We need a straight length of plug-in busbar trunking, and a fused tap-off box to go on it, for contractors who wire workshops and light factories. Their machines move every year or two, and each move now means a new cable back to the board. Plan on 10,000 lengths a year, each with a box. We have press, roll-forming, welding, machining, moulding, plating and powder shops, and suppliers for castings, forgings, extrusions, springs, rubber, sintered parts and bent tube.

The run is three phases, N and PE: 400 A, 690 V, 50 Hz, 16 kA for 1 s, in air at 35 °C, to IEC 61439-6, and IP54 once the joints are closed. Joint centres are 2,250 mm apart, because the planners' layouts use that. The top cover over a joint is a site item we already have, held by four M6 screws at 80 x 204 mm. Without boxes the trunking must pass a 190 x 70 mm opening. No point along a run may be more than 300 mm from a tap-off position. Length and box together: 25 kg at most. Nobody should be able to connect a length upside down.

The box gives 63 A at 400 V through D02 fuses, with devices for standard 35 mm rail, cable up to 25 mm² and glands from M25 to M40. Shut, it stays within 240 mm wide, 270 mm long and 110 mm off the trunking. One fitter on a ladder plugs it on by hand while the run is live, and earth must connect first. The fuses must be dead whenever he can reach them, and a 12 mm finger must touch nothing live at an unused position or in the open box. It may hang underneath, and someone will yank the branch cable: allow 150 N sideways.

# The design

**What sizes the run**

Three things load the trunking: 400 A all day in 35 °C air, a 16 kA fault with a first peak of about 32 kA, and the growth of hot bars between fixed joint centres.

I start with the bars. Copper is the obvious choice, but the 25 kg limit speaks against it. Five aluminium bars of 30 x 7 mm, 2,156 long, weigh 208 mm² x 2.156 m x 2,700 kg/m³ x 5 = 6 kg. Copper of the same resistance would add nearly 5 kg and take the product well past that. So the bars are nickel-plated 6101-T6 at 400 / 208 = 1.9 A/mm².

They could be wrapped and packed face to face, which cools well, but they would have to spread at every tap-off to let contacts in. I stand them on edge in air at a pitch of 26. That leaves 19 mm between bars and 10 to the sheet above and below, and a contact can grip a bar anywhere.

At 32 kA peak and 26 mm, neighbouring phases push each other with about 6.8 N/mm. Moulded supports stand every 250 mm, each with two combs 53 apart, so the free span is 197. Bending is 6.8 x 197² / 12 = 22 N m, or 90 MPa in a bar 7 thick. Supports every 500 would leave a span of 447 and give over 450 MPa, far past the yield of 6101-T6.

The same 250 mm step sets the outlets: eight, alternately on the upper and lower face. The largest gap, 500 mm, lies across a joint, so no point is more than 250 from an outlet.

**A housing that is also a rail**

The housing is 167 x 59, in 1 mm galvanised steel. At 10,000 a year each broad face alone is 21 km of profile, so it is roll-formed: two faces and two sides. The lips of the faces are rolled 35 degrees past square round the sides' flanges. This closes the seams and leaves a dovetail under each edge band, which the box can grip anywhere. The sides are laser-welded to the lower face and sealed to the upper one.

**One bolt for five poles**

A bolt per pole doesn't fit. Between the contact plates of neighbouring poles there are 13 mm, and an M8 head and nut would leave about 1 mm of air. So one M8 bolt, 160 long, clamps all five poles through moulded insulators. At 30 N m it pulls about 20 kN, or 550 MPa on 36.6 mm², which a 10.9 bolt carries. Two conical springs keep the force steady as the stack warms and cools, and milled steel plates 10 thick spread it.

Each pole has two copper contact plates, 34 x 3. The next length's bar drops between their bevelled edges and overlaps them by 32 mm. The tightest section is beside the 18 mm bolt hole, where the bevels leave 41 mm² a plate: 400 / (2 x 41) = 4.9 A/mm², over a short neck.

Between 35 and 120 °C a bar grows about 4 mm. A pin anchors it at the far end, and at the near end bowed packs of copper leaves take up the movement.

Against upside-down fitting, the far end support carries a rib. Inverted, it lands on the next joint's earth bracket: 27 + 25 = 52 mm too high, with the bars still 20 above the contact plates.

**Plugging onto a live run**

Each outlet has a sprung shutter, and in the plate over it each port is parted into two slots 5.25 wide. Two pointed guide blades on the box push the shutter 16 mm aside. The earth fingers are 6 mm longer than the others, so with the box held square they touch first. The legs at both ends of the box keep it square enough: they are long enough to stand in the far edge bands before a phase finger touches. Seated, they end flush with the far face, so they clear a box on that side. The run's brackets must leave them room beside the housing.

For the dead-fuse rule I weigh a separate switch against blades carried by the lid. A switch needs a linkage to stop the lid opening while it is on. With the blades in the lid, opening and isolating are one movement. The price is that it is a disconnector: the load must be switched off first. Someone will open it under load all the same, so the breaks must pass a 63 A switching test to IEC 60947-3, or give way to a load-break switch.

The isolator can't sit above the fuses. Their caps already reach 85 mm off the trunking, and a 35 mm blade on top would break the 110 limit. It stands ahead of the rail instead.

A lid left resting on its contacts would defeat the scheme, so a plunger with 144 N throws it up as soon as the lock is turned: 144 N x 185 mm = 27 N m. Twelve greased fingers of 12 N hold back with 12 x 12 x 0.2 x 145 mm = 4 N m. The lid then stands 8 degrees open, with about 10 and 7 mm of air at the two breaks of each phase. Steel plates in moulded chutes surround the breaks.

Four hooks on two shafts reach 4.2 mm under the bands. With the lid shut, a bar under it blocks their levers. With a hook open, the same bar lands on the lever before the blades meet their fingers. So the box goes on and off only with its lid open and its phases isolated. Legs beside the housing, with 0.75 mm of play a side, take the cable's pull. Tipping by 150 N at the highest entry puts only about 45 N on the hooks of one side.

The lid carries blades ahead of the fuses, so its earth doesn't rely on hinge pins. It has a 10 mm² flexible strap.

**How it is made**

- Box sheets, hooks and stays are stamped; the box is welded and powder-coated, with earth points masked.
- Supports, carrier, covers and chutes are moulded in glass-filled polyamide, with 0.6 degrees of draft. Outlets are glass-filled PBT. The joint insulators are thermoset polyester, since they stay under clamp load while hot.
- Contact fingers are silvered beryllium copper; links and blades are silvered copper.
- Gaskets are die-cut. Fuse base, terminals, rail, quarter-turn lock, conical springs and fasteners are bought.

**Order of assembly**

Outlets are built first. Contact plates are welded to their packs and bolted to the bars, then poles and insulators are stacked, and the bolt goes through them last. The end supports, every second bar support and the lower outlets go into the welded lower housing, then the conductors, the other bar supports, upper outlets and upper face. The seams are rolled, the earth screws fitted and the joint tray added.

In the box, hooks and shafts go in before the contact carrier. The lid comes last: its strap is bolted on while it stands open, then the pins are riveted.

**Check against the brief**

- Joint centres 2,250: met. Opening 190 x 70: met, 173 x 61 over bolt, rivet and screw heads.
- Tap-off within 300 mm: met, 250 at worst.
- Site cover's screws: met, the joint tray has four M6 threads at 80 x 204.
- Mass 25 kg: to be weighed. The estimate is 22.2, but the pieces as drawn add up to about 24.
- Box 240 x 270 x 110: met shut, 212 x 238 x 100.
- 400 A at 35 °C: to be tested. The bars lose about 220 W, and I estimate the hottest at 120 to 129 °C against 130 for its supports. This is the tightest margin in the design. If a bar passes 130 in the test, its supports need a plastic with a higher rating.
- 63 A at 400 V: not shown yet. How hot three loaded fuses get in the shut box, on a run that is hot itself, has to be worked out and then tested.
- 16 kA, 690 V and the rest of IEC 61439-6: to be type-tested.
- IP54: to be tested, with the next length in and the site cover on its four M6 screws.
- Upside-down fitting: met.
- Earth first: met by 6 mm with the box square. With it tilted, met on paper and to be tested: L3 lies 104 mm from the earth pole, so 3.3 degrees use up the lead. Front legs that ended 7 mm short of the far face would still be 4 above the far edge bands when a phase finger touches, and their play would allow more. Legs flush with that face are then about 3 mm into those bands. If one end of the box comes down first, the legs at that end stand deeper still, so the rear pair is as long as the front one. Their 1.5 mm of play over 46 allows about 2 degrees. That takes 3.6 mm of the 6.
- Fuses dead when reachable: met with greased fingers, once the plunger has lifted the lid. To be tested dry: at a friction of 0.8 the fingers hold back with 17 N m, and a spring of 120 N would have only about that left where the blades part. The one of 144 N has 20. With the box hanging, spring, lid and greased fingers take (27 + 1 + 4) N m / 225 mm = 142 N at the lid's front edge to shut. That push, and the lid's kick when it is unlocked, are to be tried with one hand on a ladder.
- 12 mm finger: met. Outlet slots are 5.25 wide and those over the isolator 8.8. Neutral is not switched; its terminal screws lie in 7 mm wells.
- D02 fuses, 35 mm rail, M25 to M40 entries: met, with holes of 25.5, 32.5 and 40.5 mm. Cable of 25 mm²: met at the N and PE terminals; the fuse base must be bought with clamps for it.
- 150 N on the cable: small on paper, to be tested with the box hanging.
- One fitter, by hand: to be tested with the box on top of the run, not met with it hanging. The hooks are set open one side at a time. Until he pulls, only finger friction holds a hanging box: 228 N x 0.3 = 68 N against 40 N of weight and, over the first 2.5 mm, the push of the squeezed gasket. That is too little over his head: a sprung catch must hold box and cable on the edge band until his carrying hand frees it.

The box in the model that follows still lacks the catch, and its breaks are untested under load. Both hold up its release, and so do the tests with a tilted box and with dry fingers, because each protects the fitter.

design.py (build123d, millimetres) builds the pieces and their assembly, and ends with product, the parts list, where each made piece names the folder of its shop programs. Part 1 of 4:

FILE: design.py
"""Plug-in busway length, 400 A, five bars, with its joint block and a 63 A fused tap-off box."""
import math

from build123d import *


DRAFT = 0.6
PRESS_DRAFT = 1.0  # thermoset mouldings
ROOT_R = 0.6  # at the roots of ribs and bosses
SHUT_OFF = 3.0  # where the halves of a mould close on each other
RIVET_PLAY, PIN_PLAY = 0.1, 0.2
M4, M5, M4_CLEAR, M5_CLEAR = 4, 5, 4.5, 5.3
TAPPING_D, TAPPING_HEAD, TAPPING_CLEAR, TAPPING_PILOT, TAPPING_DEPTH = 2.9, (5.6, 2.4), 3.2, 2.4, 9

# ---- Housing. y = 0 is the joint bolt; heights are counted from the middle of the bars.
LENGTH = 2250
JOINT_GAP = 51  # joint centre to the end of the housing
HOUSING_L = LENGTH - 2 * JOINT_GAP
HOUSING_W, HOUSING_H, HOUSING_T = 167, 59, 1
BAND_H = 13
WEB_X = 72
BEAD_DEPTH, BEAD_H, BEAD_R = 2.4, 7, 2.5
SEAM_LIP, SEAM_SLOPE = 5.5, 35  # the lips are rolled past square, into a dovetail under each band
PANEL_DEPTH, PANEL_X = 3.5, (9.6, 67.7)
RIB_DROP, RIB_X, RIB_R = 1.2, 6.6, 3
COVER_SCREW_X, COVER_SCREW_Y, COVER_SCREW_HOLE = 40, 102, 7
KEY_WINDOW, KEY_WINDOW_Y = (11, 23), 73.5  # takes the keys of the joint covers
INSIDE = HOUSING_H / 2 - PANEL_DEPTH - HOUSING_T

# ---- Joint tray
TRAY_W, TRAY_L, TRAY_H, TRAY_T, TRAY_CORNER = 170, 240, 15, 1, 4
TRAY_HOLES = ((14, 4.1), (33, 3.2))  # y, diameter
TRAY_HOLE_Z = 7.7
HOLE_SEAL_D, HOLE_SEAL_T = 10, 1  # behind each hole that takes no rivet
PAD_X, PAD_Y, PAD_R = (11, 66.5), 56, 10
DISH_D, DISH_DEPTH = 16, 1.5
DISH_THREAD, DISH_COLLAR_Z = 6, 0.5  # the collars point down
BRIDGE, BRIDGE_Y = (9, 13, 1.5), 77.5
KEY_W, KEY_H, KEY_R, KEY_Y = 9, 4.5, 2, 65
TRAY_TABS, TAB_W, TAB_L, TAB_REACH, TAB_RISE, TAB_RELIEF = (56, 100.5), 7, 5.8, 4, 3.6, 1.5
TRAY_EAR_Y, TRAY_EAR_W, TRAY_EAR_H = 84, 10, 4
TRAY_DECK = TRAY_T + PANEL_DEPTH
BAR_Z = TRAY_T + HOUSING_H / 2

# ---- Conductors
PITCH = 26
POLES = [k * PITCH for k in (-2, -1, 0, 1, 2)]  # PE, N, L1, L2, L3
PHASES = POLES[2:]
BETWEEN = [x + PITCH / 2 for x in POLES[:-1]]
BAR_T, BAR_H, BAR_R = 7, 30, 1.5
BAR_START, BAR_SHORT = 84, 10  # from the near and the far joint centre
LAP_BOLTS, LAP_BOLT_L, LAP_HEAD, LAP_NUT = [(y, z) for y in (91.5, 117) for z in (-7, 7)], 20, (9.5, 2.75, 3.8), (8, 4.7)  # M5
LAP_WASHER = (11, 1.2)  # conical, DIN 6796; drawn pressed flat
PACK_END, PACK_BOW, PACK_BOW_Y, PACK_LEAVES = 125, 5, (52, 62, 72, 82), 15
ANCHOR_Y, ANCHOR_D, ANCHOR_L = 132.5, 4, 12  # from the far joint centre
BOND_Y, BOND_W, BOND_T, BOND_FOOT, BOND_SCREW_X, BOND_THREAD = (2095, 2060), 30, 3, 12, 5, 5  # lower and upper earth link, clear of a box on any outlet
BOND_BOLTS, BOND_HOLE, BOND_FOOT_T, BOND_SCREW_L, BOND_WASHER = (-7, 7), 6, 8, 10, (10, 0.6)

# ---- Supports
SUPPORT_W, SUPPORT_T, SLOT_PLAY = 138.2, 2, 0.2
COMB_T, OUTLET_COMB_T, COMB_Y, COMB_FLOOR = 3, 4, 26.5, 2.6
TIE_W, TIE_X = 4, 63  # keys under the outlet base that tie the tips of the combs' teeth
TIES = [(x, s * COMB_Y) for x in BETWEEN for s in (-1, 1)]
END_L, END_COMBS = 139, (ANCHOR_Y - 3.5, ANCHOR_Y + 3.5)
TUBE_D, TUBE_BORE = 10.6, 6.4  # round the cover screws
MOUTH_X, MOUTH_TOP, MOUTH_T, MOUTH_BEAD_X, MOUTH_BEAD_D = 82.5, 25, 3.4, 66.5, 4.4
MOUTH_TAB_X, MOUTH_TAB_W, MOUTH_TAB_H, MOUTH_NIB_W = 78.5, 6, 3.5, 8
MOUTH_SEAL_T, MOUTH_SEAL_W, MOUTH_SQUEEZE = 3, 3, 0.3  # foam between the mouth and the tray, which squeezes it by 30%
MOUTH_SOLE = TRAY_T + MOUTH_SEAL_W * (1 - MOUTH_SQUEEZE)
BARRIER_T, BARRIER_Y, BARRIER_TOP = 2.4, 78, 18
CODING_X, CODING_Y = -70.5, 34

# ---- Outlets
OUTLET_FIRST, OUTLET_STEP, OUTLET_COUNT = 235, 250, 8  # above and below in turn
WELL, OUTLET_T, OUTLET_R, OUTLET_LIP = (122.6, 55), 2, 0.5, 3
COLLAR_T, COLLAR_TOP = 3, 28.5  # the seat of the cap or of the box's gasket
COLLAR = (WELL[0] + 2 * COLLAR_T, WELL[1] + 2 * COLLAR_T)
OUTLET_WINDOW, OUTLET_WINDOW_R = (COLLAR[0] + 0.6, COLLAR[1] + 0.6), 3
TRACK = (WELL[0] - 2, WELL[1] - 2)
OUTLET_Z = BAR_H / 2 + SLOT_PLAY
TRACK_Z, TRACK_H = OUTLET_Z + OUTLET_T, 5
LEDGE_Z = TRACK_Z + TRACK_H
PORT, PORT_Y, PORT_RIB = 14, -18, 3.5
GUIDE_X, GUIDE_Y, GUIDE_SLOT, GUIDE_PLAY = BETWEEN[-1], 9.3, (5.2, 24), 0.7
PEG_X, PEG_Y, PEG_D, PEG_BOSS, PEG_PROUD, PEG_HEAD = BETWEEN[2], 5, 4, 4, 6, (7, 2)
SHUTTER_L, SHUTTER_OPEN, SHUTTER_NOTCH, SHUTTER_RIB = 36.5, 16, 18.5, 1.4
SHUTTER_TRAVEL = TRACK[1] - SHUTTER_L
SHUTTER_SPRING_D, SHUTTER_WIRE, SHUTTER_FREE, SHUTTER_COILS = 4.5, 0.45, 44, 26
CAP_T, CAP_LAP, CAP_WALL, CAP_GRIP, CAP_BEAD = 1.2, 1.2, 1.5, 0.25, (0.25, 0.6)

# ---- Joint block. Its pieces lie with x along the busway, y up and z along the bolt.
CONTACT_L, CONTACT_H, CONTACT_T, CONTACT_HOLE = 82, 34, 3, 18
CONTACT_WELD, CONTACT_BEVEL = 40, (2, 3.5)  # from the bolt to the expansion pack; the lead-in for the next length's bar
SPACER_L, SPACER_PIN_Y = 26, 9  # it balances the next length's bar across the bolt
SPACER_X = BAR_SHORT + SPACER_L / 2
SPACER_PINS = [(SPACER_X, -SPACER_PIN_Y), (SPACER_X, SPACER_PIN_Y)]
PAD = PITCH / 2 - BAR_T / 2 - CONTACT_T  # half the thickness of an insulator
INSULATOR_L, INSULATOR_TOP, INSULATOR_FOOT, INSULATOR_WEB, INSULATOR_R = 92, 27.5, -29, 4, 4
NOSE_RIBS, NOSE_LOW_RIB, NOSE_STEP = [(9, 1.8), (-1, 1.8)], (-11, 1.8), (-13, 6)  # y, thickness
NOSE_L, NOSE_RIB_R, RIM_W, RIM_H, LEAD_R = 3, 2.6, 4.5, 3.5, 20
ROOF_T, ROOF_START, INSULATOR_GAP, CONTACT_PLAY = 2.5, -9, 0.7, 0.4  # the insulators meet only through the contacts
BEARER_Y, BEARER_W, HUB_D, BOLT_COLLAR = (-12, 0, 12), 8, 28, PITCH / 2 - 0.3
EARTH_FOOT = 13.5
FACE_Z, FACE_R, FRAME_W, FRAME_H, FRAME_LUG = -0.5, 1.4, 2.5, 2, (14, 7, 3)
PRESSURE_L, PRESSURE_H, PRESSURE_T, PRESSURE_EDGE, CROWN_X = 75, 38, 10, 3, 16
PLATE_PIN_L, PLATE_PIN_REACH = 10, 2  # the far plate's pin keys it to the earth contact plate
BOLT_D, BOLT_L, BOLT_AF, BOLT_PITCH, BOLT_HOLE = 8, 160, 13, 1.25, 8.4
SLEEVE_D, SLEEVE_L, SLEEVE_HOLE, SLEEVE_SOCKET = 12, 132, 12.5, 6
DISC_D, DISC_BORE, DISC_T, DISC_H = 29, 13, 3, 3.95  # DIN 6796 12, half flat at 20 kN; drawn free, with the bolt just snug
DISC_SEAT_D, DISC_SEAT = DISC_D + 0.6, PRESSURE_T - 1
BUSH_D, BUSH_L, BUSH_CHAMFER, BOLT_WASHER = 22, 2.5, 0.3, (16, 1.6)
GUARD_W, GUARD_H, GUARD_DEPTH, GUARD_T, GUARD_HOLE = 26.5, 31, 10, 1.5, 21
GUARD_WINDOW, GUARD_EAR, GUARD_EAR_W = (21, 4.5), 3, 5
GUARD_GATE, GUARD_GATE_TOP = (DISC_D + 1, GUARD_WINDOW[1]), 7.5  # in the rear leg
BRACKET_L, BRACKET_T, BRACKET_DEPTH = INSULATOR_L, 2, 17.5
BRACKET_TOP, BRACKET_BOTTOM, BRACKET_WAIST = 27, -26, -9
BRACKET_NOTCH, BRACKET_NOTCH_Y, BRACKET_LEAD = (9, 8), 15, (5, 7)
BRACKET_FOOT_W, BRACKET_STEP, BRACKET_TOE, BRACKET_RIVET = 42, -16, -28.5, 4
WELD_NUT_AF, WELD_NUT_H = 14, 6.5  # DIN 928
STACK = (POLES[0] - BAR_T / 2 - CONTACT_T, POLES[-1] + PITCH / 2 - INSULATOR_WEB / 2)  # between the pressure plates
BRACKET_X = STACK[0] - DISC_SEAT - DISC_H - BRACKET_T

# ---- Tap-off box. Sizes are counted from the middle of its underside.
BOX_Y, BOX_W, BOX_L, BOX_H, BOX_T = 269, 202, 226, 84, 1.5
FOOT_H, FOOT_D, FOOT_X, FOOT_Y = 1.5, 7, 76.5, 95
BOX_Z = BAR_Z + HOUSING_H / 2 + FOOT_H
PLUG_Y = OUTLET_FIRST - BOX_Y
SKIRT_H, SKIRT_X, SKIRT_RIB = 4, 66.5, 1.7
SIDE_KNOCKOUTS = ((-42, 23.5, 25.5), (-2, 23.5, 25.5), (30, 28, 32.5), (71.5, 30.5, 40.5))  # gland holes M25, M32, M40; spaced for their locknuts and the lid's leg
END_KNOCKOUT_X, END_KNOCKOUT_Z, END_KNOCKOUT_D = 71.5, 24, 32.5  # gland holes M32
KNOCKOUT_STEP = 1.2  # each slug is sheared through, hangs on two ties 2 wide and is sealed by the coat; drawn without the crack
PLATE_W, PLATE_T, PLATE_TOP, PLATE_EDGE, PLATE_SHOULDER = 200, 1.5, 62.5, 5, 50
GRIP_W, GRIP_DEPTH, GRIP_R = 170, 7, 3.5
LEG_X, LEG_BOTTOM, LEG_LEAD = HOUSING_W / 2 + 0.75, -HOUSING_H - FOOT_H, 2  # the legs bear sideways on the housing's bands, and enter the far ones before a phase finger touches
LABEL, LABEL_Z = (98, 36, 0.25), 27.5
KEEPER_PEG_X, KEEPER_PEG_Z, KEEPER_PEG_D, KEEPER_PEG_H = 32, 67.5, 3, 0.7
KEEPER_W, KEEPER_FOOT, KEEPER_DEPTH, KEEPER_RAMP = 76, 62, 5.2, 40
LID_W, LID_L, LID_TOP, LID_RIM = 210, 236, 92, 18.5
LID_PANEL, LID_PANEL_H, LID_PANEL_R = (110, 176), 6.5, 5
LID_PANEL_T, PANEL_BOSS, PANEL_SCREW, PANEL_SEAL, PANEL_SQUEEZE = 2, 5.6, (47, 80), (4, 3), 1.1
PANEL_RIB, PANEL_RIB_GAP = 1.2, 0.2
PANEL_PILOT, PANEL_SKIN, PANEL_WASHER, PANEL_WASHER_ROOM = 2.3, 1.2, (7, 0.5), 10
LID_WINDOW = (72, 46)  # four modules to DIN 43880
LID_LEG_R, LID_LEG_HEEL = 6, 30  # the foot is round about its pin and the heel slopes, to swing past an M40 gland 60 over its corners
LID_RIVET, LID_RIVET_X, LID_RIVET_Y, LID_RIVET_Z, LID_RIVET_ROLL = 3, 94, 101, -5.5, (5.6, 1)
LID_RIVET_HEAD = (4.8, 0.6)  # inside, clear of the walls' sealing edges
LID_TAB_H, LID_TAB_END, LID_TAB_GAP, LID_CORNER_GAP = 9, 5, 0.1, 0.2
WIRE_HOLE_D, WIRE_HOLE_Z, RIM_HOLE_D, RIM_HOLE_Y = 3.8, -12, 3, 76.5
HINGE_Y, HINGE_Z, LID_OPEN = 107, 38.5, 105
HINGE_D, HINGE_TAIL, HINGE_SINK, HINGE_HEAD, HINGE_PLAY = 5, 4, 5.4, (7.2, 1.6), 0.4
HINGE_SEAL = (2 * LID_LEG_R, 4.5, 3.5)  # foam, between wall and lid leg
GASKET_W, GASKET_FRONT, GASKET_REAR, GASKET_LAP, GASKET_T, PLUG_GASKET_W, PLUG_GASKET_T = 10.5, 7, 4.9, 0.9, 9, 6, 5
REAR_LIP_X, REAR_LIP_TOP = 92, 88.5  # the rear wall's seat for the gasket
LOCK_Y, LOCK_D, LOCK_FLANGE, LOCK_HEAD, LOCK_DEPTH = -101, 8, (11, 2), (9, 4), 17
LOCK_FLAT, LOCK_STEM, LOCK_SQUARE, CAM_T, CAM_R, CAM_REACH = 7, 6, 4.2, 3, 4, 7.3

# ---- Hooks. Their outlines are counted from the shaft, x outward.
SHAFT_X, SHAFT_Z, SHAFT_D, SHAFT_FLAT, SHAFT_PROUD, SHAFT_CHAMFER, SHAFT_CLEAR = 93, 7, 6, 1.7, 0.7, 0.4, 6.6
JOURNAL_D, SHAFT_PLAY, KEY_PLAY = 3.3, 0.2, 0.04  # the rear end is turned round, under the flat
SEAL_T, SHAFT_SEAL, JOURNAL_SEAL = 2.5, (10.6, 5.4), (8.5, 2.7)  # outside and bore
GROOVE_D, GROOVE_W = 5, 0.75  # for a clip DIN 6799
RELIEF, RELIEF_FLAT = (50, 10), 0.7  # 5.8 of room for the M40 locknut
HOOK_T, HOOK_Y, HOOK_OPEN, HOOK_HUB, HOOK_BEND = 2, (-78, 104), 20, 5, 3
HOOK_REACH, HOOK_SHANK = 4.2, -8
HOOK_BARB = 3  # it lies 0.8 under the sloping lip, whose push passes below the shaft and so turns the hook shut
HOOK_SEAL, HOOK_SEAL_T, HOOK_SEAL_GRIP = (19.5, 5), 2, 0.45  # one half of a split pad
HOOK_NECK, HOOK_NECK_Z = (-6.5, 3), (BOX_T - SHAFT_Z, BOX_T + HOOK_SEAL_T - SHAFT_Z)  # where it passes the seal
HOOK_SEAT = -SHAFT_Z - FOOT_H - BAND_H - 2 * HOUSING_T * (math.tan(math.radians(45 + SEAM_SLOPE / 2)) - 1)
HOOK_TIP = HOUSING_W / 2 - HOOK_REACH - SHAFT_X
FRONT_HOOK = ((HOOK_TIP, -25), (-8, -32), (-2, -32), (-2, -52))
REAR_HOOK = ((HOOK_TIP, -24.5), (-5.5, -33.5), (1.5, -54))
HOOK_FLANGE, HOOK_FLANGE_TOP = 12, -10
LEVER_H, LEVER_W, LEVER_STEM, LEVER_WAIST, WAIST_Z = 73, 8, 5, 3, (14.5, 18)  # the waist leaves the front cable entries free
LEVER_OUT = BOX_W / 2 - BOX_T - SHAFT_X
HOOK_SLOT_X, HOOK_SLOT_W, HOOK_SLOT_TOP = 82.5, HOOK_T + 0.6, 3.1
# The springs only return the hooks, with 9 N shut and 17 N open; they lie above the cable entries.
HOOK_SPRING_Z, HOOK_SPRING_D, HOOK_WIRE, HOOK_SPRING_L, HOOK_FREE, HOOK_COILS, TANG = 35, 10, 0.9, 34, 47.5, 12, (4, 7)
HOOK_SPRING_X, SEAT_L, SEAT_CHEEK = SHAFT_X - LEVER_WAIST, HOOK_SPRING_D + 6, 4.5
# An arch of the carrier leads the cores from each front entry past lever and spring; its shoulder is the lever's stop.
ARCH_X, ARCH_L, ARCH_T, WAY_X, WAY_TOP, WAY_R = (79.5, 82.4), 28, 2, 80.2, 31, 4
LEAF_X, LEAF_W, LEAF_T, LEAF_R, LEAF_SLOT, LEAF_PRELOAD = (68, 81, 95), 22, 0.4, 2, 7.5, 5  # earths the shaft; bent 5 degrees further than it sits
CATCH_X, CATCH_Z, CATCH_W, CATCH_T, CATCH_SCREW_X = (42, 77), 44, 10.5, 0.6, 46.5
CATCH_WINDOW, CATCH_BRIDGE, CATCH_CHEEK = (6.5, 4.5), 1.5, 3
TOOTH = ((-0.7, 45.3, 1), (-3.3, 50, 0.8), (-10.2, 45.3), (-10.2, 44.5), (-LEVER_WAIST, 42.5))  # on the lever, for the catch
INTERLOCK_Y, INTERLOCK_W, INTERLOCK_H, INTERLOCK_FOOT, INTERLOCK_FLANGE, INTERLOCK_PLAY = -71, 42, 32, 22, 10, 0.8
INTERLOCK_X = SHAFT_X + LEVER_OUT - LEVER_W - INTERLOCK_PLAY

# ---- Lid plunger. With 144 N it throws the unlocked lid off the contacts, and with 18 N it holds it 8 degrees open.
# It gives 25 N m shut and 20 N m where the blades part. The greased fingers hold back with 4 N m, and with 17 N m if they run dry at a friction of 0.8.
PLUNGER_X, PLUNGER_Y, PLUNGER_TRAVEL, PLUNGER_SPARE = -27, -77.5, 25, 2
PLUNGER_W, PLUNGER_BODY, PLUNGER_STEM, PLUNGER_RIB, PLUNGER_PLAY, PLUNGER_GUIDE_TOP = 16.4, 16, 8, 3, 0.2, 81
PLUNGER_TAIL, PLUNGER_NOSE_R = 11, 2
LID_SPRING_D, LID_WIRE, LID_SPRING_L, LID_FREE, LID_COILS = 16, 2, 36.5, 65, 10

# ---- Lid stays. Each hangs on the interlock bar, and its slot runs on a pin in the side wall.
STAY_Y, STAY_PIN_Y, STAY_Z = -61, 89, 75.5  # its tail swings clear of the M40 locknut
STAY_W, STAY_T, STAY_PLAY, STAY_JOGGLE, STAY_HEAD = 11.5, 2, 0.3, (25, 45), (9, 1.6)

# ---- Contacts. y is counted from the middle of the outlet, heights from the top of the carrier's plate.
CARRIER_W, CARRIER_Y, CARRIER_T = 168, (-62, 33), 2.5
CARRIER_STUDS = [(x, y) for x in (-76, 76) for y in (-22, 26)]
SHROUD_H, SHROUD_PLAY, WALL = 7.5, 0.6, 1.8
LOAD_Y, RAMP_LEAD, RAMP_H, GUIDE_TIP, GUIDE_LEAD = PORT_Y + 28, 5.5, 20, 1, 5
LINK_W, LINK_H, LINK_T, TAIL_H, TAIL_IN, EAR_L = 18, 37, 3, 8, 12, 3
CRATE, CRATE_Y = (5 * PITCH + WALL, LOAD_Y - PORT_Y + LINK_W + 1.2 + 2 * WALL), (PORT_Y + LOAD_Y) / 2
CELL = (PITCH - WALL, (CRATE[1] - 3 * WALL) / 2)
CELLS = [(x, CRATE_Y + s * (CELL[1] + WALL) / 2) for x in POLES for s in (-1, 1)]
LINK_RIB_H = 8
FINGER_W, FINGER_RIVET, FINGER_HEEL = 12, 3, 4.8
FINGER_T, CLIP_T = 1.2, 0.8  # plug fingers press with 24 N, earth fingers 18 N, isolator fingers 12 N
PLUG_KNEE, PLUG_FLARE, CLIP_KNEE, CLIP_FLARE = (1.25, 8), (1.75, 5), (1.5, 5), (1.7, 4)  # outward, along
FINGER_PRELOAD, CLIP_PRELOAD = 3, 2.2  # degrees that each finger's knee is bent further inward than it sits
CONTACT_GREASE = "synthetic contact grease for silver, -40 to 150 C, friction 0.2 at most"  # a film on the isolator's blades and fingers
PLUG_RIVETS, CLIP_RIVETS, PLUG_REACH, EARTH_LEAD, CLIP_REACH = (6, 14), (24, 32), 25, 6, 54
CLIPS, FINGER_SLOT = [(x, y) for y in (PORT_Y, LOAD_Y) for x in PHASES], (9, FINGER_W + 1.2)
COVER_H, COVER_BOSS_X, COVER_BOSS_D, COVER_BOSS_SOLID, COVER_EAR_T = 15, 74.5, 7, 11, 2.5
APRON_H, APRON_GAP, COVER_ROOF, CARRIER_RIB, CARRIER_CORE = 16, 1.2, 2, 2.4, 4.4
BLADE_ROOM, BLADE_SWING = (1, 4, 2), 0.9  # across, along and under each blade; its slot lies toward the hinge
BLADE_L, BLADE_H, BLADE_DROP, BLADE_KEY, BLADE_BEVEL = 40, 35, 41, (10, 26, 4), (0.9, 3)
HOLDER, HOLDER_DROP, HOLDER_POCKET, HOLDER_WALL, HOLDER_BOSS = (64, 48, 2.5), 3.5, 17, 2.2, 9
LINK_Z = BOX_T + CARRIER_T

# ---- Arc chutes, face to face round the line-side and the load-side breaks. Their pieces lie with y up and z away from the open face.
CHUTE_Y, CHUTE_GAP, CHUTE_W, CHUTE_H, CHUTE_L, CHUTE_T, CHUTE_SHELF = -3.5, 9, 80, 20, 27, 2, 2  # the rear one ends short of the terminals' screws
CHUTE_END, CHUTE_OPENING, CHUTE_MOUTH, CHUTE_FOOT, CHUTE_POST_X, CHUTE_POST_T = 1.5, 19, 18.5, (9, 2.5, 8.6), 6.4, 2.4
ARC_W, ARC_L, ARC_T, ARC_SLOT, ARC_VEE, ARC_SETBACK = 23, 20.2, 1, (9.4, 15.5), 2, 3.5  # set back for 10 of creepage between the phases
ARC_LEVELS = [7.5 + 3 * k for k in range(4)]  # the first lies just over the fingers' flared tips, which lead the arc to it
CHAMBERS = [x - PHASES[1] for x in PHASES]
CHUTE_SCREWS = [(x, CHUTE_Y) for x in BETWEEN[2:]]

# ---- Arc hood, over both chutes. Its slots stop a test finger 13 above the line-side fingers, which stay live with the lid open (IPXXB).
HOOD_H, HOOD_T, HOOD_FLUE, HOOD_PLAY, HOOD_SLOT, HOOD_SLOT_Y = 28, 2, 4, 0.1, (8.8, 52), 2.5
HOOD_POST_W, HOOD_WELL, HOOD_FLOOR, HOOD_CUP, HOOD_SCREW_L = 9.6, 6.5, 2.5, (10.5, 5.5), 13

# ---- Bought devices on their rail, EN 60715
RAIL_Y, RAIL_L, RAIL_W, RAIL_H, RAIL_TROUGH, RAIL_STUD_X = 26.5, 170, 35, 7.5, 27, 75
RAIL_T, RAIL_SLOT, RAIL_SLOT_STEP, RAIL_SLOTS, RAIL_WASHER = 1, 15, 25, 7, (10, 1)
DEVICE_L, DEVICE_H, DEVICE_FOOT, NOSE_W, NOSE_H = 74, 44, 4.5, 45, 60
FUSE_PITCH, FUSE_D, FUSE_L, FUSE_Z, FUSE_THREAD, FUSE_CAP = 27, 15.3, 36, 32, 18, (23, 14)  # D02 in E18
FUSE_SOCKET, FUSE_SLEEVE, FUSE_CAP_Z = 14, 12, NOSE_H + 1
TERMINAL_W, CLAMP_Y, CLAMP_TRAVEL, CLAMP_SCREW = 12, 30, 1, (5, 6)
CLAMP_Z = CARRIER_T + LINK_H - RAIL_H  # where the screws bear on the links
FUSE_POLES = [k * FUSE_PITCH for k in (-1, 0, 1)]

# ---- Earth strap from the rear wall to the lid. It is 10 mm2, since the lid carries the blades ahead of the fuses.
# It lies in an S above the terminals and the branch cable's room, and arches over the rear wall's edge as the lid opens.
WALL_STUD, LID_STUD, LID_LUG_TURN = (40, 78), (-79, -38), 15  # x, z and x, y; the lid's lug points 15 degrees rearward
STRAP_Z, STRAP_FREE, STRAP_STUD_L = 9, 180, 18  # its axis over either sheet; its length from clamp to clamp
LUG_D, LUG_L, LUG_T, LUG_BORE = 10, 16, 1.1, 4.5  # DIN 46234 5-10
LUG_SEAT = BOND_WASHER[1] + LAP_NUT[1]  # on a nut that locks and bonds the stud to the bare sheet
# A P-clip on a spacer takes the flexing off each crimp.
CLAMP_AHEAD, CLAMP_ASIDE, CLAMP_W, CLAMP_T, CLAMP_BORE = 24, 9, 9.5, 1, 6
CLAMP_SPACER, CLAMP_WASHER = (8, 4.3, 5), (9, 4.3, 0.8)  # outside, bore and height
LID_LUG_WAY, LID_LUG_SIDE = [way.rotate(Axis.Z, LID_LUG_TURN) for way in (Vector(1, 0), Vector(0, 1))]
WALL_CLAMP = (WALL_STUD[0] - CLAMP_AHEAD, WALL_STUD[1] - CLAMP_ASIDE)
LID_CLAMP = tuple(Vector(LID_STUD) + LID_LUG_WAY * CLAMP_AHEAD + LID_LUG_SIDE * CLAMP_ASIDE)[:2]


def flat(z, up=1):
    return Plane(origin=(0, 0, z), x_dir=(1, 0, 0), z_dir=(0, 0, up))


def across(y):
    """The x-z plane at y; it extrudes toward -y."""
    return Plane.XZ.offset(-y)


def grown(size, by):
    return (size[0] + 2 * by, size[1] + 2 * by)


def lean(height, draft=DRAFT):
    return height * math.tan(math.radians(draft))


def both_sides(x, y=0):
    return [(-x, y), (x, y)]


def corners(x, y):
    return both_sides(x, -y) + both_sides(x, y)


def prisms(size, places, z0, z1, draft=0, r=0, mode=Mode.ADD):
    """A boss or pocket at each place, round or rectangular, that narrows from z0 to z1."""
    up = 1 if z1 > z0 else -1
    with BuildSketch(flat(z0, up)) as plan:
        with Locations(*[(x, up * y) for x, y in places]):
            if not isinstance(size, tuple):
                Circle(size / 2)
            elif r:
                RectangleRounded(*size, r)
            else:
                Rectangle(*size)
    extrude(plan.sketch, abs(z1 - z0), taper=draft, mode=mode)


def rounds(plane, circles, depth, mode=Mode.SUBTRACT, both=False):
    """Holes or pegs (u, v, diameter) on a plane."""
    with BuildSketch(plane) as plan:
        for u, v, d in circles:
            with Locations((u, v)):
                Circle(d / 2)
    extrude(plan.sketch, depth, both=both, mode=mode)


def outline(plane, points):
    """A flat outline; a third number rounds that corner."""
    if sum(a[0] * b[1] - b[0] * a[1] for a, b in zip(points, [*points[1:], points[0]])) < 0:
        points = points[::-1]
    with BuildSketch(plane) as blank:
        Polygon(*[p[:2] for p in points], align=None)
        for p in points:
            if len(p) == 3:
                fillet(blank.vertices().sort_by_distance((p[0], p[1], 0))[0], p[2])
    return blank.sketch


def window(plane, u0, u1, v0, v1):
    return outline(plane, [(u0, v0), (u1, v0), (u1, v1), (u0, v1)])


def folded(plane, points, t, r):
    """The section of a sheet t thick along a middle line, with inside radius r at each bend that has no third number."""
    line = [Vector(*p[:2]) for p in points]
    radii = [(*p, r)[2] for p in points[1:-1]]
    ways = [(b - a).normalized() for a, b in zip(line, line[1:])]
    left = [Vector(-w.Y, w.X) for w in ways]
    with BuildSketch(plane) as section:
        with BuildLine():
            for side in (t / 2, -t / 2):
                at = line[0] + left[0] * side
                for k, corner in enumerate(line[1:-1]):
                    turn = math.atan2(ways[k].cross(ways[k + 1]).Z, ways[k].dot(ways[k + 1]))
                    setback = (radii[k] + t / 2) * math.tan(abs(turn) / 2)
                    start = corner - ways[k] * setback + left[k] * side
                    Line(at, start)
                    at = corner + ways[k + 1] * setback + left[k + 1] * side
                    TangentArc(start, at, tangent=ways[k])
                Line(at, line[-1] + left[-1] * side)
            for end in (0, -1):
                Line(line[end] + left[end] * t / 2, line[end] - left[end] * t / 2)
        make_face()
    face = section.sketch.face()
    return face if face.normal_at().dot(plane.z_dir) > 0 else -face


def mirrored(half):
    return [(-p[0], *p[1:]) for p in reversed(half)] + list(half)


def emboss(d, places, z, h, t):
    """A round form with a flat top d across and walls at 45 degrees, raised h from the sheet's face at z."""
    foot = d + 2 * abs(h)
    back = z - math.copysign(t, h)
    prisms(foot, places, z, z + h, 45)
    prisms(foot, places, back, back + h, 45, mode=Mode.SUBTRACT)


def walls(points, z0, z1, draft=DRAFT):
    """A body on an outline, that narrows from z0 to z1."""
    up = 1 if z1 > z0 else -1
    extrude(outline(flat(z0, up), [(x, up * y, *r) for x, y, *r in points]), abs(z1 - z0), taper=draft)


def creases(builder, inside=True):
    """The sharp inside or outside edges of what is built so far."""
    meeting = {}
    for face in builder.faces():
        for edge in face.edges():
            meeting.setdefault(edge, []).append(face.normal_at(edge @ 0.5))
    return ShapeList(edge for edge, normals in meeting.items() if normals[0].cross(normals[-1]).dot(edge % 0.5) * (-1 if inside else 1) > 0.3)


def half_shear(plane, circles, t, step):
    """Knockouts or pegs: pushed in by step from the face that the plane's normal leaves."""
    rounds(plane.offset(-t), circles, -step, Mode.ADD)
    rounds(plane, circles, -step)


MIDDLE = [(0, 0)]
STATIONS = [OUTLET_FIRST + k * OUTLET_STEP for k in range(OUTLET_COUNT)]
PORTS = [(x, PORT_Y) for x in POLES]
PANEL_SCREWS = corners(*PANEL_SCREW) + both_sides(PANEL_SCREW[0])


# ======== Housing and tray

def seam_corner(r):
    """The height at which two straight lines meet that pass round the seam's bend at radius r."""
    return HOUSING_H / 2 - BAND_H + 2 * HOUSING_T - lean(r, 45 + SEAM_SLOPE / 2)


def housing_line(seamed):
    """The middle line of a broad face from its rib outward; the lips are rolled round the sides once the housing is filled."""
    t, top, edge = HOUSING_T, (HOUSING_H - HOUSING_T) / 2, (HOUSING_W - HOUSING_T) / 2
    centre, foot, slope = seam_corner(0), seam_corner(1.5 * t), math.radians(SEAM_SLOPE)
    lip = centre - foot + SEAM_LIP
    ribs = [(RIB_X, top - RIB_DROP), (PANEL_X[0], top - PANEL_DEPTH), (PANEL_X[1], top - PANEL_DEPTH), (PANEL_X[1] + PANEL_DEPTH, top)]
    seam = [(edge, foot), (edge - lip * math.cos(slope), foot + lip * math.sin(slope))]
    wall = seam if seamed else [(edge, centre - 1.5 * t * (math.pi / 2 + slope) - SEAM_LIP)]
    return [*[(x, z, RIB_R) for x, z in ribs], (edge, top), *wall]


def side_line():
    """The middle line of a narrow side, as (z, x)."""
    # Its flanges stand inside the bands, and the lips hook behind its sloping shelves
    t, web = HOUSING_T, WEB_X - HOUSING_T / 2
    shelf, flange = seam_corner(t / 2), HOUSING_W / 2 - 1.5 * t
    line = mirrored([(BEAD_H / 2, web, BEAD_R), (shelf + lean(flange - web, SEAM_SLOPE), web), (shelf, flange), (HOUSING_H / 2 - 2 * t, flange)])
    return [*line[:4], (0, web - BEAD_DEPTH, BEAD_R), *line[4:]]


def housing_half(up, stations, bond_y, seamed=True):
    t, line = HOUSING_T, mirrored([(x, up * z, *r) for x, z, *r in housing_line(seamed)])
    with BuildPart() as housing:
        extrude(folded(across(LENGTH - JOINT_GAP), line, t, t), HOUSING_L)
        through = (up * (INSIDE - t), up * HOUSING_H / 2)
        prisms(OUTLET_WINDOW, [(0, y) for y in stations], *through, r=OUTLET_WINDOW_R, mode=Mode.SUBTRACT)
        for size, y, r in ((COVER_SCREW_HOLE, COVER_SCREW_Y, 0), (KEY_WINDOW, KEY_WINDOW_Y, 1)):
            prisms(size, both_sides(COVER_SCREW_X, y) + both_sides(COVER_SCREW_X, LENGTH - y), *through, r=r, mode=Mode.SUBTRACT)
        prisms(BOND_HOLE, [(POLES[0] + BOND_SCREW_X, bond_y)], *through, mode=Mode.SUBTRACT)
    return housing.part


def make_upper_housing():
    return housing_half(1, STATIONS[0::2], BOND_Y[1])


def make_lower_housing():
    return housing_half(-1, STATIONS[1::2], BOND_Y[0])


def make_housing_side():
    line = [(x, z, *r) for z, x, *r in side_line()]
    with BuildPart() as side:
        extrude(folded(Plane.XZ, line, HOUSING_T, HOUSING_T), HOUSING_L / 2, both=True)
    return side.part


def tray_pads(z, inset, mode=Mode.ADD):
    """Four pads and two shallow channels, raised from z, follow the underside of the housing."""
    end, length = TRAY_L / 2, TRAY_L - 2 * PAD_Y
    prisms(grown((PAD_X[1] - PAD_X[0], length), PANEL_DEPTH - inset), corners(sum(PAD_X) / 2, end), z, z + PANEL_DEPTH, 45, PAD_R + PANEL_DEPTH - inset, mode)
    prisms(grown((sum(PAD_X), length - 2 * PAD_R - 2 * PANEL_DEPTH), RIB_DROP - inset), [(0, -end), (0, end)], z, z + RIB_DROP, 45, mode=mode)


def tray_bridge(y, top):
    a, b, h = y - BRIDGE[1] / 2, y + BRIDGE[1] / 2, BRIDGE[2]
    return [(a, top - h), (a + h, top), (b - h, top), (b, top - h)]


def tray_pressing(height):
    """The tray before its flanges are trimmed and pierced."""
    t, x, deck = TRAY_T, (TRAY_W - TRAY_T) / 2, TRAY_DECK
    screws = corners(COVER_SCREW_X, COVER_SCREW_Y)
    with BuildPart() as tray:
        extrude(folded(Plane.XZ, mirrored([(x, t / 2), (x, height)]), t, t), TRAY_L / 2, both=True)
        tray_pads(t, 0)
        tray_pads(0, lean(t, 22.5), Mode.SUBTRACT)
        prisms((TRAY_W, TRAY_L), [(0, -TRAY_L), (0, TRAY_L)], 0, height, mode=Mode.SUBTRACT)
        for inside, r in ((False, 2 * t), (True, t)):
            fillet([edge for edge in creases(tray, inside) if abs(edge.center().Y) < TRAY_L / 2 - t and edge.center().Z < deck + t], r)
        # Dished holes with tapped collars for the screws of the upper cover; their two and a half threads take 3 N m.
        emboss(DISH_D - 2 * DISH_DEPTH, screws, deck - t, -DISH_DEPTH, t)
        prisms(DISH_THREAD + t, screws, deck - DISH_DEPTH, DISH_COLLAR_Z)
        prisms(DISH_THREAD, screws, 0, deck, mode=Mode.SUBTRACT)
        # Bridges and lanced keys enter the windows of both housings.
        prisms(BRIDGE[:2], corners(COVER_SCREW_X, BRIDGE_Y), 0, deck, mode=Mode.SUBTRACT)
        prisms((KEY_W, KEY_H + t), corners(COVER_SCREW_X, KEY_Y - KEY_H / 2), 0, deck, mode=Mode.SUBTRACT)
        for u, v in corners(COVER_SCREW_X, 1):
            arch = tray_bridge(v * BRIDGE_Y, deck + BRIDGE[2])
            extrude(outline(Plane.YZ.offset(u), arch + [(y, z - t) for y, z in reversed(arch)]), BRIDGE[0] / 2 - 0.05, both=True)
            key = [(u - KEY_W / 2, deck), (u - KEY_W / 2, deck - t), (u + KEY_W / 2, deck - t), (u + KEY_W / 2, deck), (u, deck + KEY_H + t, KEY_R)]
            extrude(outline(across(v * KEY_Y), key), t / 2, both=True)
    return tray.part


def make_joint_tray(closed=True):
    t, x, ledge = TRAY_T, (TRAY_W - TRAY_T) / 2, TRAY_T + BAND_H
    pressing = tray_pressing(TRAY_H)
    with BuildPart() as tray:
        add(pressing)
        chamfer(tray.edges().filter_by(Axis.X).group_by(Axis.Z)[-1], TRAY_CORNER)
        fillet(tray.edges().filter_by(Axis.X).filter_by_position(Axis.Z, TRAY_H - TRAY_CORNER - t, TRAY_H + t), TRAY_CORNER)
        # Tabs are folded over the housing's lower bands.
        for y in TRAY_TABS:
            extrude(window(Plane.YZ, y - TAB_W / 2 - TAB_RELIEF, y + TAB_W / 2 + TAB_RELIEF, ledge - t / 2, TRAY_H), TRAY_W, both=True, mode=Mode.SUBTRACT)
            for s in (-1, 1):
                tab = [(s * x, ledge + TAB_RISE), (s * (x - TAB_REACH), ledge + 0.26 * t)] if closed else [(s * x, ledge + TAB_L)]
                extrude(folded(across(y), [(s * x, ledge - t), *tab], t, t), TAB_W / 2, both=True)
        prisms((t, TRAY_EAR_W), both_sides(x, TRAY_EAR_Y), TRAY_H, TRAY_H + TRAY_EAR_H)
        rounds(Plane.YZ, [(s * y, TRAY_HOLE_Z, d) for y, d in TRAY_HOLES for s in (-1, 1)], TRAY_W, both=True)
    return tray.part


def make_hole_seal():
    with BuildPart() as seal:
        prisms(HOLE_SEAL_D, MIDDLE, 0, HOLE_SEAL_T)
    return seal.part


# ======== Bars and supports

BAR_HOLES = [(y, z, M5_CLEAR) for y, z in LAP_BOLTS] + [(LENGTH - ANCHOR_Y, 0, ANCHOR_D)]
BOND_HOLES = [(y + v, 0, M5_CLEAR) for y in BOND_Y for v in BOND_BOLTS]


def bar(holes, start=BAR_START, end=LENGTH - BAR_SHORT):
    with BuildPart() as conductor:
        with BuildSketch(across(end)):
            RectangleRounded(BAR_T, BAR_H, BAR_R)
        extrude(amount=end - start)
        rounds(Plane.YZ, holes, BAR_T, both=True)
    return conductor.part


def make_busbar():
    return bar(BAR_HOLES)


def make_earth_bar():
    return bar(BAR_HOLES + BOND_HOLES)


BOND_BACK, BOND_TOP = -BAR_T / 2 - BOND_T, BAR_H / 2 - 2 * BAR_R
BOND_SECTION = [(BOND_BACK, BOND_TOP), (BOND_BACK, -INSIDE), (BOND_FOOT, -INSIDE), (BOND_FOOT, BOND_FOOT_T - INSIDE),
                (-BAR_T / 2, BOND_FOOT_T - INSIDE), (-BAR_T / 2, BOND_TOP)]


def make_earth_link():
    with BuildPart() as angle:
        extrude(outline(Plane.XZ, BOND_SECTION), BOND_W / 2, both=True)
        rounds(Plane.YZ, [(y, 0, M5_CLEAR) for y in BOND_BOLTS], -BAR_T)
        prisms(BOND_THREAD, [(BOND_SCREW_X, 0)], -INSIDE, BOND_FOOT_T - INSIDE, mode=Mode.SUBTRACT)
    return angle.part


def comb_slots(y, length, top, width=BAR_T, r=BAR_R):
    """Five slots that open upward, with the bars' lower edges on their floors."""
    depth = top + BAR_H / 2
    half = [((width + SLOT_PLAY) / 2, -BAR_H / 2, r), ((width + SLOT_PLAY) / 2 + lean(depth), top)]
    for x in POLES:
        extrude(outline(across(y).shift_origin((x, y, 0)), mirrored(half)), length / 2, both=True, mode=Mode.SUBTRACT)


def make_bar_support():
    floor, plan = COMB_FLOOR - INSIDE, (SUPPORT_W, 2 * COMB_Y + OUTLET_COMB_T + 2 * COMB_T)
    with BuildPart() as support:
        prisms(grown(plan, 1), MIDDLE, -INSIDE, floor)
        prisms((SUPPORT_W + 2, OUTLET_COMB_T), [(0, -COMB_Y), (0, COMB_Y)], floor, OUTLET_Z, DRAFT)
        prisms(plan, MIDDLE, -INSIDE, INSIDE, DRAFT, 1.5, Mode.INTERSECT)
        # Barriers between the plug fingers
        prisms((BARRIER_T, PORT + 2 * COMB_T), [(x, -COMB_Y + PORT / 2 + COMB_T) for x in BETWEEN], floor, OUTLET_Z, DRAFT)
        fillet(creases(support), 2 * ROOT_R)
        comb_slots(0, 3 * COMB_Y, OUTLET_Z)
        # A notch in each tooth takes a key of the outlet base.
        prisms((TIE_W + SLOT_PLAY, OUTLET_COMB_T), TIES + corners(TIE_X, COMB_Y), OUTLET_Z, OUTLET_Z - OUTLET_LIP - SLOT_PLAY, DRAFT, mode=Mode.SUBTRACT)
    return support.part


def end_support(ribs, rib_places, rib_top):
    floor, top, mouth_y = SUPPORT_T - INSIDE, INSIDE - SUPPORT_T, JOINT_GAP - MOUTH_T / 2
    deck, deck_at = (SUPPORT_W, END_L - mouth_y), [(0, (END_L + mouth_y) / 2)]
    tubes, hoods = both_sides(COVER_SCREW_X, COVER_SCREW_Y), both_sides(COVER_SCREW_X, KEY_WINDOW_Y)
    with BuildPart() as support:
        prisms(grown(deck, COMB_T + 1), deck_at, -INSIDE, floor)
        for y, height in zip(END_COMBS, (top, ANCHOR_D)):
            prisms((SUPPORT_W + 2, COMB_T), [(0, y)], floor, height, DRAFT)
        prisms((2 * COMB_T, END_COMBS[0] - BAR_START), both_sides(SUPPORT_W / 2, (END_COMBS[0] + BAR_START) / 2), floor, top, DRAFT)
        prisms(deck, deck_at, -INSIDE, INSIDE, DRAFT, mode=Mode.INTERSECT)
        # The mouth closes the end of the housing.
        prisms((2 * MOUTH_X, MOUTH_T), [(0, mouth_y)], -INSIDE, MOUTH_TOP, DRAFT, ROOT_R + 0.2)
        prisms(TUBE_D, tubes, floor, INSIDE, DRAFT)
        prisms(grown(KEY_WINDOW, SUPPORT_T), hoods, floor, floor + KEY_H, DRAFT)
        fillet(creases(support), ROOT_R)
        prisms(ribs, rib_places, -INSIDE, rib_top, DRAFT)
        prisms(KEY_WINDOW, hoods, -INSIDE, KEY_H - INSIDE, DRAFT, ROOT_R, Mode.SUBTRACT)
        # A round bead flanks the joint block on each side, and a tab closes each upper corner of the housing.
        prisms(MOUTH_BEAD_D, both_sides(MOUTH_BEAD_X, JOINT_GAP - MOUTH_BEAD_D / 2 - SLOT_PLAY), -INSIDE, MOUTH_TOP, DRAFT)
        prisms((MOUTH_TAB_W, SUPPORT_T), both_sides(MOUTH_TAB_X, mouth_y), MOUTH_TOP, MOUTH_TOP + MOUTH_TAB_H, DRAFT, ROOT_R)
        # A nib on each tooth covers the edge of the upper face, and a sole carries the mouth's seal.
        prisms((MOUTH_NIB_W, SUPPORT_T), [(x, mouth_y) for x in BETWEEN], MOUTH_TOP, MOUTH_TOP + HOUSING_T, DRAFT, ROOT_R)
        prisms((2 * MOUTH_X, MOUTH_T), [(0, mouth_y)], -INSIDE, MOUTH_SOLE - BAR_Z, DRAFT, ROOT_R + 0.2)
        prisms(TUBE_BORE + 2 * lean(2 * INSIDE), tubes, -INSIDE, INSIDE, DRAFT, mode=Mode.SUBTRACT)
        comb_slots(mouth_y, 2 * MOUTH_T, MOUTH_TOP, BAR_T + 2 * CONTACT_T + SLOT_PLAY, SLOT_PLAY)
        comb_slots(ANCHOR_Y, 5 * COMB_T, top)
    return support.part


def make_end_support():
    # Barriers stand between the bolt heads of one pole's lap and the bolt ends of the next.
    aside, end = (BAR_T + 2 * CONTACT_T + LAP_HEAD[1] - LAP_BOLT_L) / 2, END_COMBS[0]
    return end_support((BARRIER_T, end - BARRIER_Y), [(x + aside, (end + BARRIER_Y) / 2) for x in BETWEEN], BARRIER_TOP)


def make_coded_end_support():
    # If the length is laid in upside down, its rib lands on the next joint's earth bracket before the bars meet.
    end = JOINT_GAP - MOUTH_T / 2
    return end_support((MOUTH_T, end - CODING_Y), [(CODING_X, (end + CODING_Y) / 2)], MOUTH_TOP)

def make_end_support_lid():
    under = INSIDE - SUPPORT_T
    hoods = both_sides(COVER_SCREW_X, KEY_WINDOW_Y)
    with BuildPart() as lid:
        prisms((SUPPORT_W, END_L - JOINT_GAP), [(0, (END_L + JOINT_GAP) / 2)], under, INSIDE, r=2)
        prisms((5 * PITCH - BAR_T, SUPPORT_T), [(0, ANCHOR_Y)], under, OUTLET_Z, DRAFT)
        prisms(TUBE_D - 0.6, both_sides(COVER_SCREW_X, COVER_SCREW_Y), under, INSIDE, mode=Mode.SUBTRACT)
        prisms(grown(KEY_WINDOW, SUPPORT_T), hoods, under, under - KEY_H, DRAFT)
        prisms(KEY_WINDOW, hoods, INSIDE, INSIDE - KEY_H, DRAFT, mode=Mode.SUBTRACT)
        fillet(creases(lid), ROOT_R)
    return lid.part


def make_mouth_seal():
    # It lies against the end of the housing and fills the tray from flange to flange, which shuts the channels between tray and housing.
    x, low = MOUTH_X + (TRAY_W / 2 - TRAY_T - MOUTH_X) / (1 - MOUTH_SQUEEZE), MOUTH_SOLE - MOUTH_SEAL_W
    with BuildPart() as seal:
        extrude(outline(Plane.XY, mirrored([(x, low, 2), (x, TRAY_H), (MOUTH_X, TRAY_H), (MOUTH_X, MOUTH_SOLE)])), MOUTH_SEAL_T)
    return seal.part


# ======== Outlet

def outlet_openings(z0, z1):
    prisms((PORT, PORT), PORTS, z0, z1, r=0.5, mode=Mode.SUBTRACT)
    prisms(GUIDE_SLOT, both_sides(GUIDE_X, GUIDE_Y), z0, z1, r=0.5, mode=Mode.SUBTRACT)


def make_outlet_base():
    flange, sole, pegs = INSIDE - OUTLET_T, OUTLET_Z - OUTLET_LIP, both_sides(PEG_X, PEG_Y)
    with BuildPart() as base:
        prisms((COLLAR[0] + 3 * OUTLET_T, COLLAR[1] + 4 * OUTLET_T), MIDDLE, flange, INSIDE, r=2)
        prisms(COLLAR, MIDDLE, INSIDE, COLLAR_TOP, DRAFT, OUTLET_WINDOW_R - 0.3)
        prisms((WELL[0] + 2 * OUTLET_T, COLLAR[1]), MIDDLE, flange, sole, DRAFT, OUTLET_WINDOW_R - 0.3)
        # Lips between the bars reach down outside the combs and set the bar support lengthwise.
        prisms((SUPPORT_W, 2 * (COMB_Y - SLOT_PLAY) + OUTLET_COMB_T), MIDDLE, sole, OUTLET_Z, DRAFT, mode=Mode.SUBTRACT)
        prisms((PORT, 2 * COLLAR[1]), [(x, 0) for x in POLES], sole, OUTLET_Z, DRAFT, mode=Mode.SUBTRACT)
        prisms((PORT, 2 * COLLAR[1]), both_sides(WELL[0] / 2 + OUTLET_T), sole, OUTLET_Z, mode=Mode.SUBTRACT)
        prisms((TIE_W, TIE_W + 1), [(x, y + math.copysign(0.5, y)) for x, y in TIES], OUTLET_Z, sole, DRAFT)
        prisms(grown((TIE_W, TIE_W), lean(flange - OUTLET_Z)), corners(TIE_X, COMB_Y), flange, sole, DRAFT)
        prisms(grown(WELL, lean(COLLAR_TOP - LEDGE_Z)), MIDDLE, COLLAR_TOP, LEDGE_Z, DRAFT, mode=Mode.SUBTRACT)
        prisms(grown(TRACK, lean(TRACK_H / 2)), MIDDLE, LEDGE_Z, TRACK_Z, DRAFT, mode=Mode.SUBTRACT)
        prisms(2 * PEG_D, pegs, OUTLET_Z, OUTLET_Z - PEG_BOSS, DRAFT)
        # Seat of the spring
        prisms((1.2, SHUTTER_TRAVEL), both_sides(SHUTTER_SPRING_D / 2 + 0.85, (TRACK[1] - SHUTTER_TRAVEL) / 2 + 0.5), TRACK_Z, TRACK_Z + OUTLET_T, DRAFT)
        fillet(creases(base), OUTLET_R)
        # A tongue at each end closes the housing's middle rib.
        tongue = mirrored([(RIB_X - 0.5, INSIDE + PANEL_DEPTH - RIB_DROP - 0.2), (PANEL_X[0] - 0.6, INSIDE)])
        for s in (-1, 1):
            extrude(outline(across(s * (COLLAR[1] / 2 + OUTLET_T)), tongue), 1.5 * s * OUTLET_T)
        outlet_openings(OUTLET_Z, TRACK_Z)
        prisms(PEG_D, pegs, OUTLET_Z - PEG_BOSS, TRACK_Z, mode=Mode.SUBTRACT)
    return base.part


def make_outlet_plate(staked=True):
    # Its pegs are heat-staked under the base.
    pegs, boss = both_sides(PEG_X, PEG_Y), OUTLET_Z - PEG_BOSS
    with BuildPart() as plate:
        prisms(grown(WELL, -OUTLET_R), MIDDLE, LEDGE_Z, LEDGE_Z + OUTLET_T, r=1)
        outlet_openings(LEDGE_Z, LEDGE_Z + OUTLET_T)
        # A rib over each bar parts its port into two slots, one for each contact and too narrow for a finger.
        prisms((PORT_RIB, PORT), PORTS, LEDGE_Z, LEDGE_Z + OUTLET_T)
        prisms(PEG_D + 0.05, pegs, LEDGE_Z, boss if staked else boss - PEG_PROUD, DRAFT)
        if staked:
            prisms(PEG_HEAD[0], pegs, boss, boss - PEG_HEAD[1])
            fillet(plate.edges().group_by(Axis.Z)[0], 1.5)
    return plate.part


def make_shutter():
    # Drawn shut; the guide blades push it toward +y.
    top, front = LEDGE_Z - SLOT_PLAY, -TRACK[1] / 2
    under, middle, notch = top - OUTLET_T, front + SHUTTER_L / 2, SHUTTER_SPRING_D + 0.5
    with BuildPart() as shutter:
        prisms((TRACK[0] - 0.6, SHUTTER_L), [(0, middle)], under, top, r=1)
        prisms((SHUTTER_RIB, SHUTTER_L - 4 * OUTLET_R), [(x, middle) for x in POLES if x], under, TRACK_Z, DRAFT)
        # A rib across the end of the notch seats the spring's whole end coil
        prisms((notch, SHUTTER_RIB), [(0, front + SHUTTER_L - SHUTTER_NOTCH - SHUTTER_RIB / 2)], under, TRACK_Z, DRAFT)
        prisms(GUIDE_SLOT, both_sides(GUIDE_X, GUIDE_Y - SHUTTER_OPEN - GUIDE_PLAY), under, top, mode=Mode.SUBTRACT)
        prisms((PEG_D + 0.9, SHUTTER_TRAVEL + PEG_D + 1), both_sides(PEG_X, PEG_Y - SHUTTER_TRAVEL / 2), under, top, r=2, mode=Mode.SUBTRACT)
        prisms((notch, 2 * SHUTTER_NOTCH), [(0, front + SHUTTER_L)], under, top, mode=Mode.SUBTRACT)
    return shutter.part


def ring(outside, bore, length):
    with BuildPart() as tube:
        with BuildSketch():
            Circle(outside / 2)
            Circle(bore / 2, mode=Mode.SUBTRACT)
        extrude(amount=length)
    return tube.part


def make_shutter_spring():
    # A coil, drawn as the tube that it fills
    return ring(SHUTTER_SPRING_D, SHUTTER_SPRING_D - 2 * SHUTTER_WIRE, SHUTTER_NOTCH + SHUTTER_TRAVEL)


def make_open_shutter_spring():
    # The same coil, as the box's guide blades compress it
    return ring(SHUTTER_SPRING_D, SHUTTER_SPRING_D - 2 * SHUTTER_WIRE, SHUTTER_NOTCH + SHUTTER_TRAVEL - SHUTTER_OPEN)


def make_outlet_cap():
    tip = LEDGE_Z + OUTLET_T + OUTLET_R
    bead, crest = (tip + COLLAR_TOP) / 2, CAP_GRIP + CAP_BEAD[0]
    with BuildPart() as cap:
        prisms(grown(WELL, CAP_GRIP), MIDDLE, COLLAR_TOP, tip, DRAFT, OUTLET_R + CAP_GRIP)
        # A bead all round grips and seals in the well.
        for s in (-1, 1):
            prisms(grown(WELL, crest), MIDDLE, bead, bead + s * CAP_BEAD[1], 30, OUTLET_R + crest)
        prisms(grown(WELL, CAP_GRIP - CAP_WALL), MIDDLE, tip, COLLAR_TOP, DRAFT, mode=Mode.SUBTRACT)
        prisms(grown(COLLAR, CAP_LAP), MIDDLE, COLLAR_TOP, COLLAR_TOP + CAP_T, r=2)
    return cap.part


# ======== Joint block

CONTACT_SECTION = mirrored([(CONTACT_H / 2 - CONTACT_BEVEL[1], CONTACT_T / 2), (CONTACT_H / 2, CONTACT_T / 2 - CONTACT_BEVEL[0]), (CONTACT_H / 2, -CONTACT_T / 2)])
CONTACT_HOLES = [(0, 0, CONTACT_HOLE), *[(x, y, M4_CLEAR) for x, y in (*SPACER_PINS, (SPACER_X, 0))]]


def make_contact_plate():
    with BuildPart() as plate:
        extrude(outline(Plane.YZ.offset(CONTACT_WELD), CONTACT_SECTION), -CONTACT_L)
        rounds(Plane.XY, CONTACT_HOLES, CONTACT_T, both=True)
    return plate.part


def make_expansion_pack():
    # Copper leaves, press-welded at both ends; the bow takes up the growth of the bar. Drawn as one solid
    a, b, c, d = PACK_BOW_Y
    line = [(CONTACT_WELD, 0), (a, 0), (b, -PACK_BOW), (c, -PACK_BOW), (d, 0), (PACK_END, 0)]
    with BuildPart() as pack:
        extrude(folded(Plane.XZ, line, CONTACT_T, 2 * CONTACT_T), BAR_H / 2, both=True)
        with Locations(*LAP_BOLTS):
            Hole(M5_CLEAR / 2)
    return pack.part


def insulator_web(z0, z1):
    half = INSULATOR_L / 2
    walls(mirrored([(half, INSULATOR_FOOT), (half, INSULATOR_TOP, INSULATOR_R)]), z0, z1, PRESS_DRAFT)
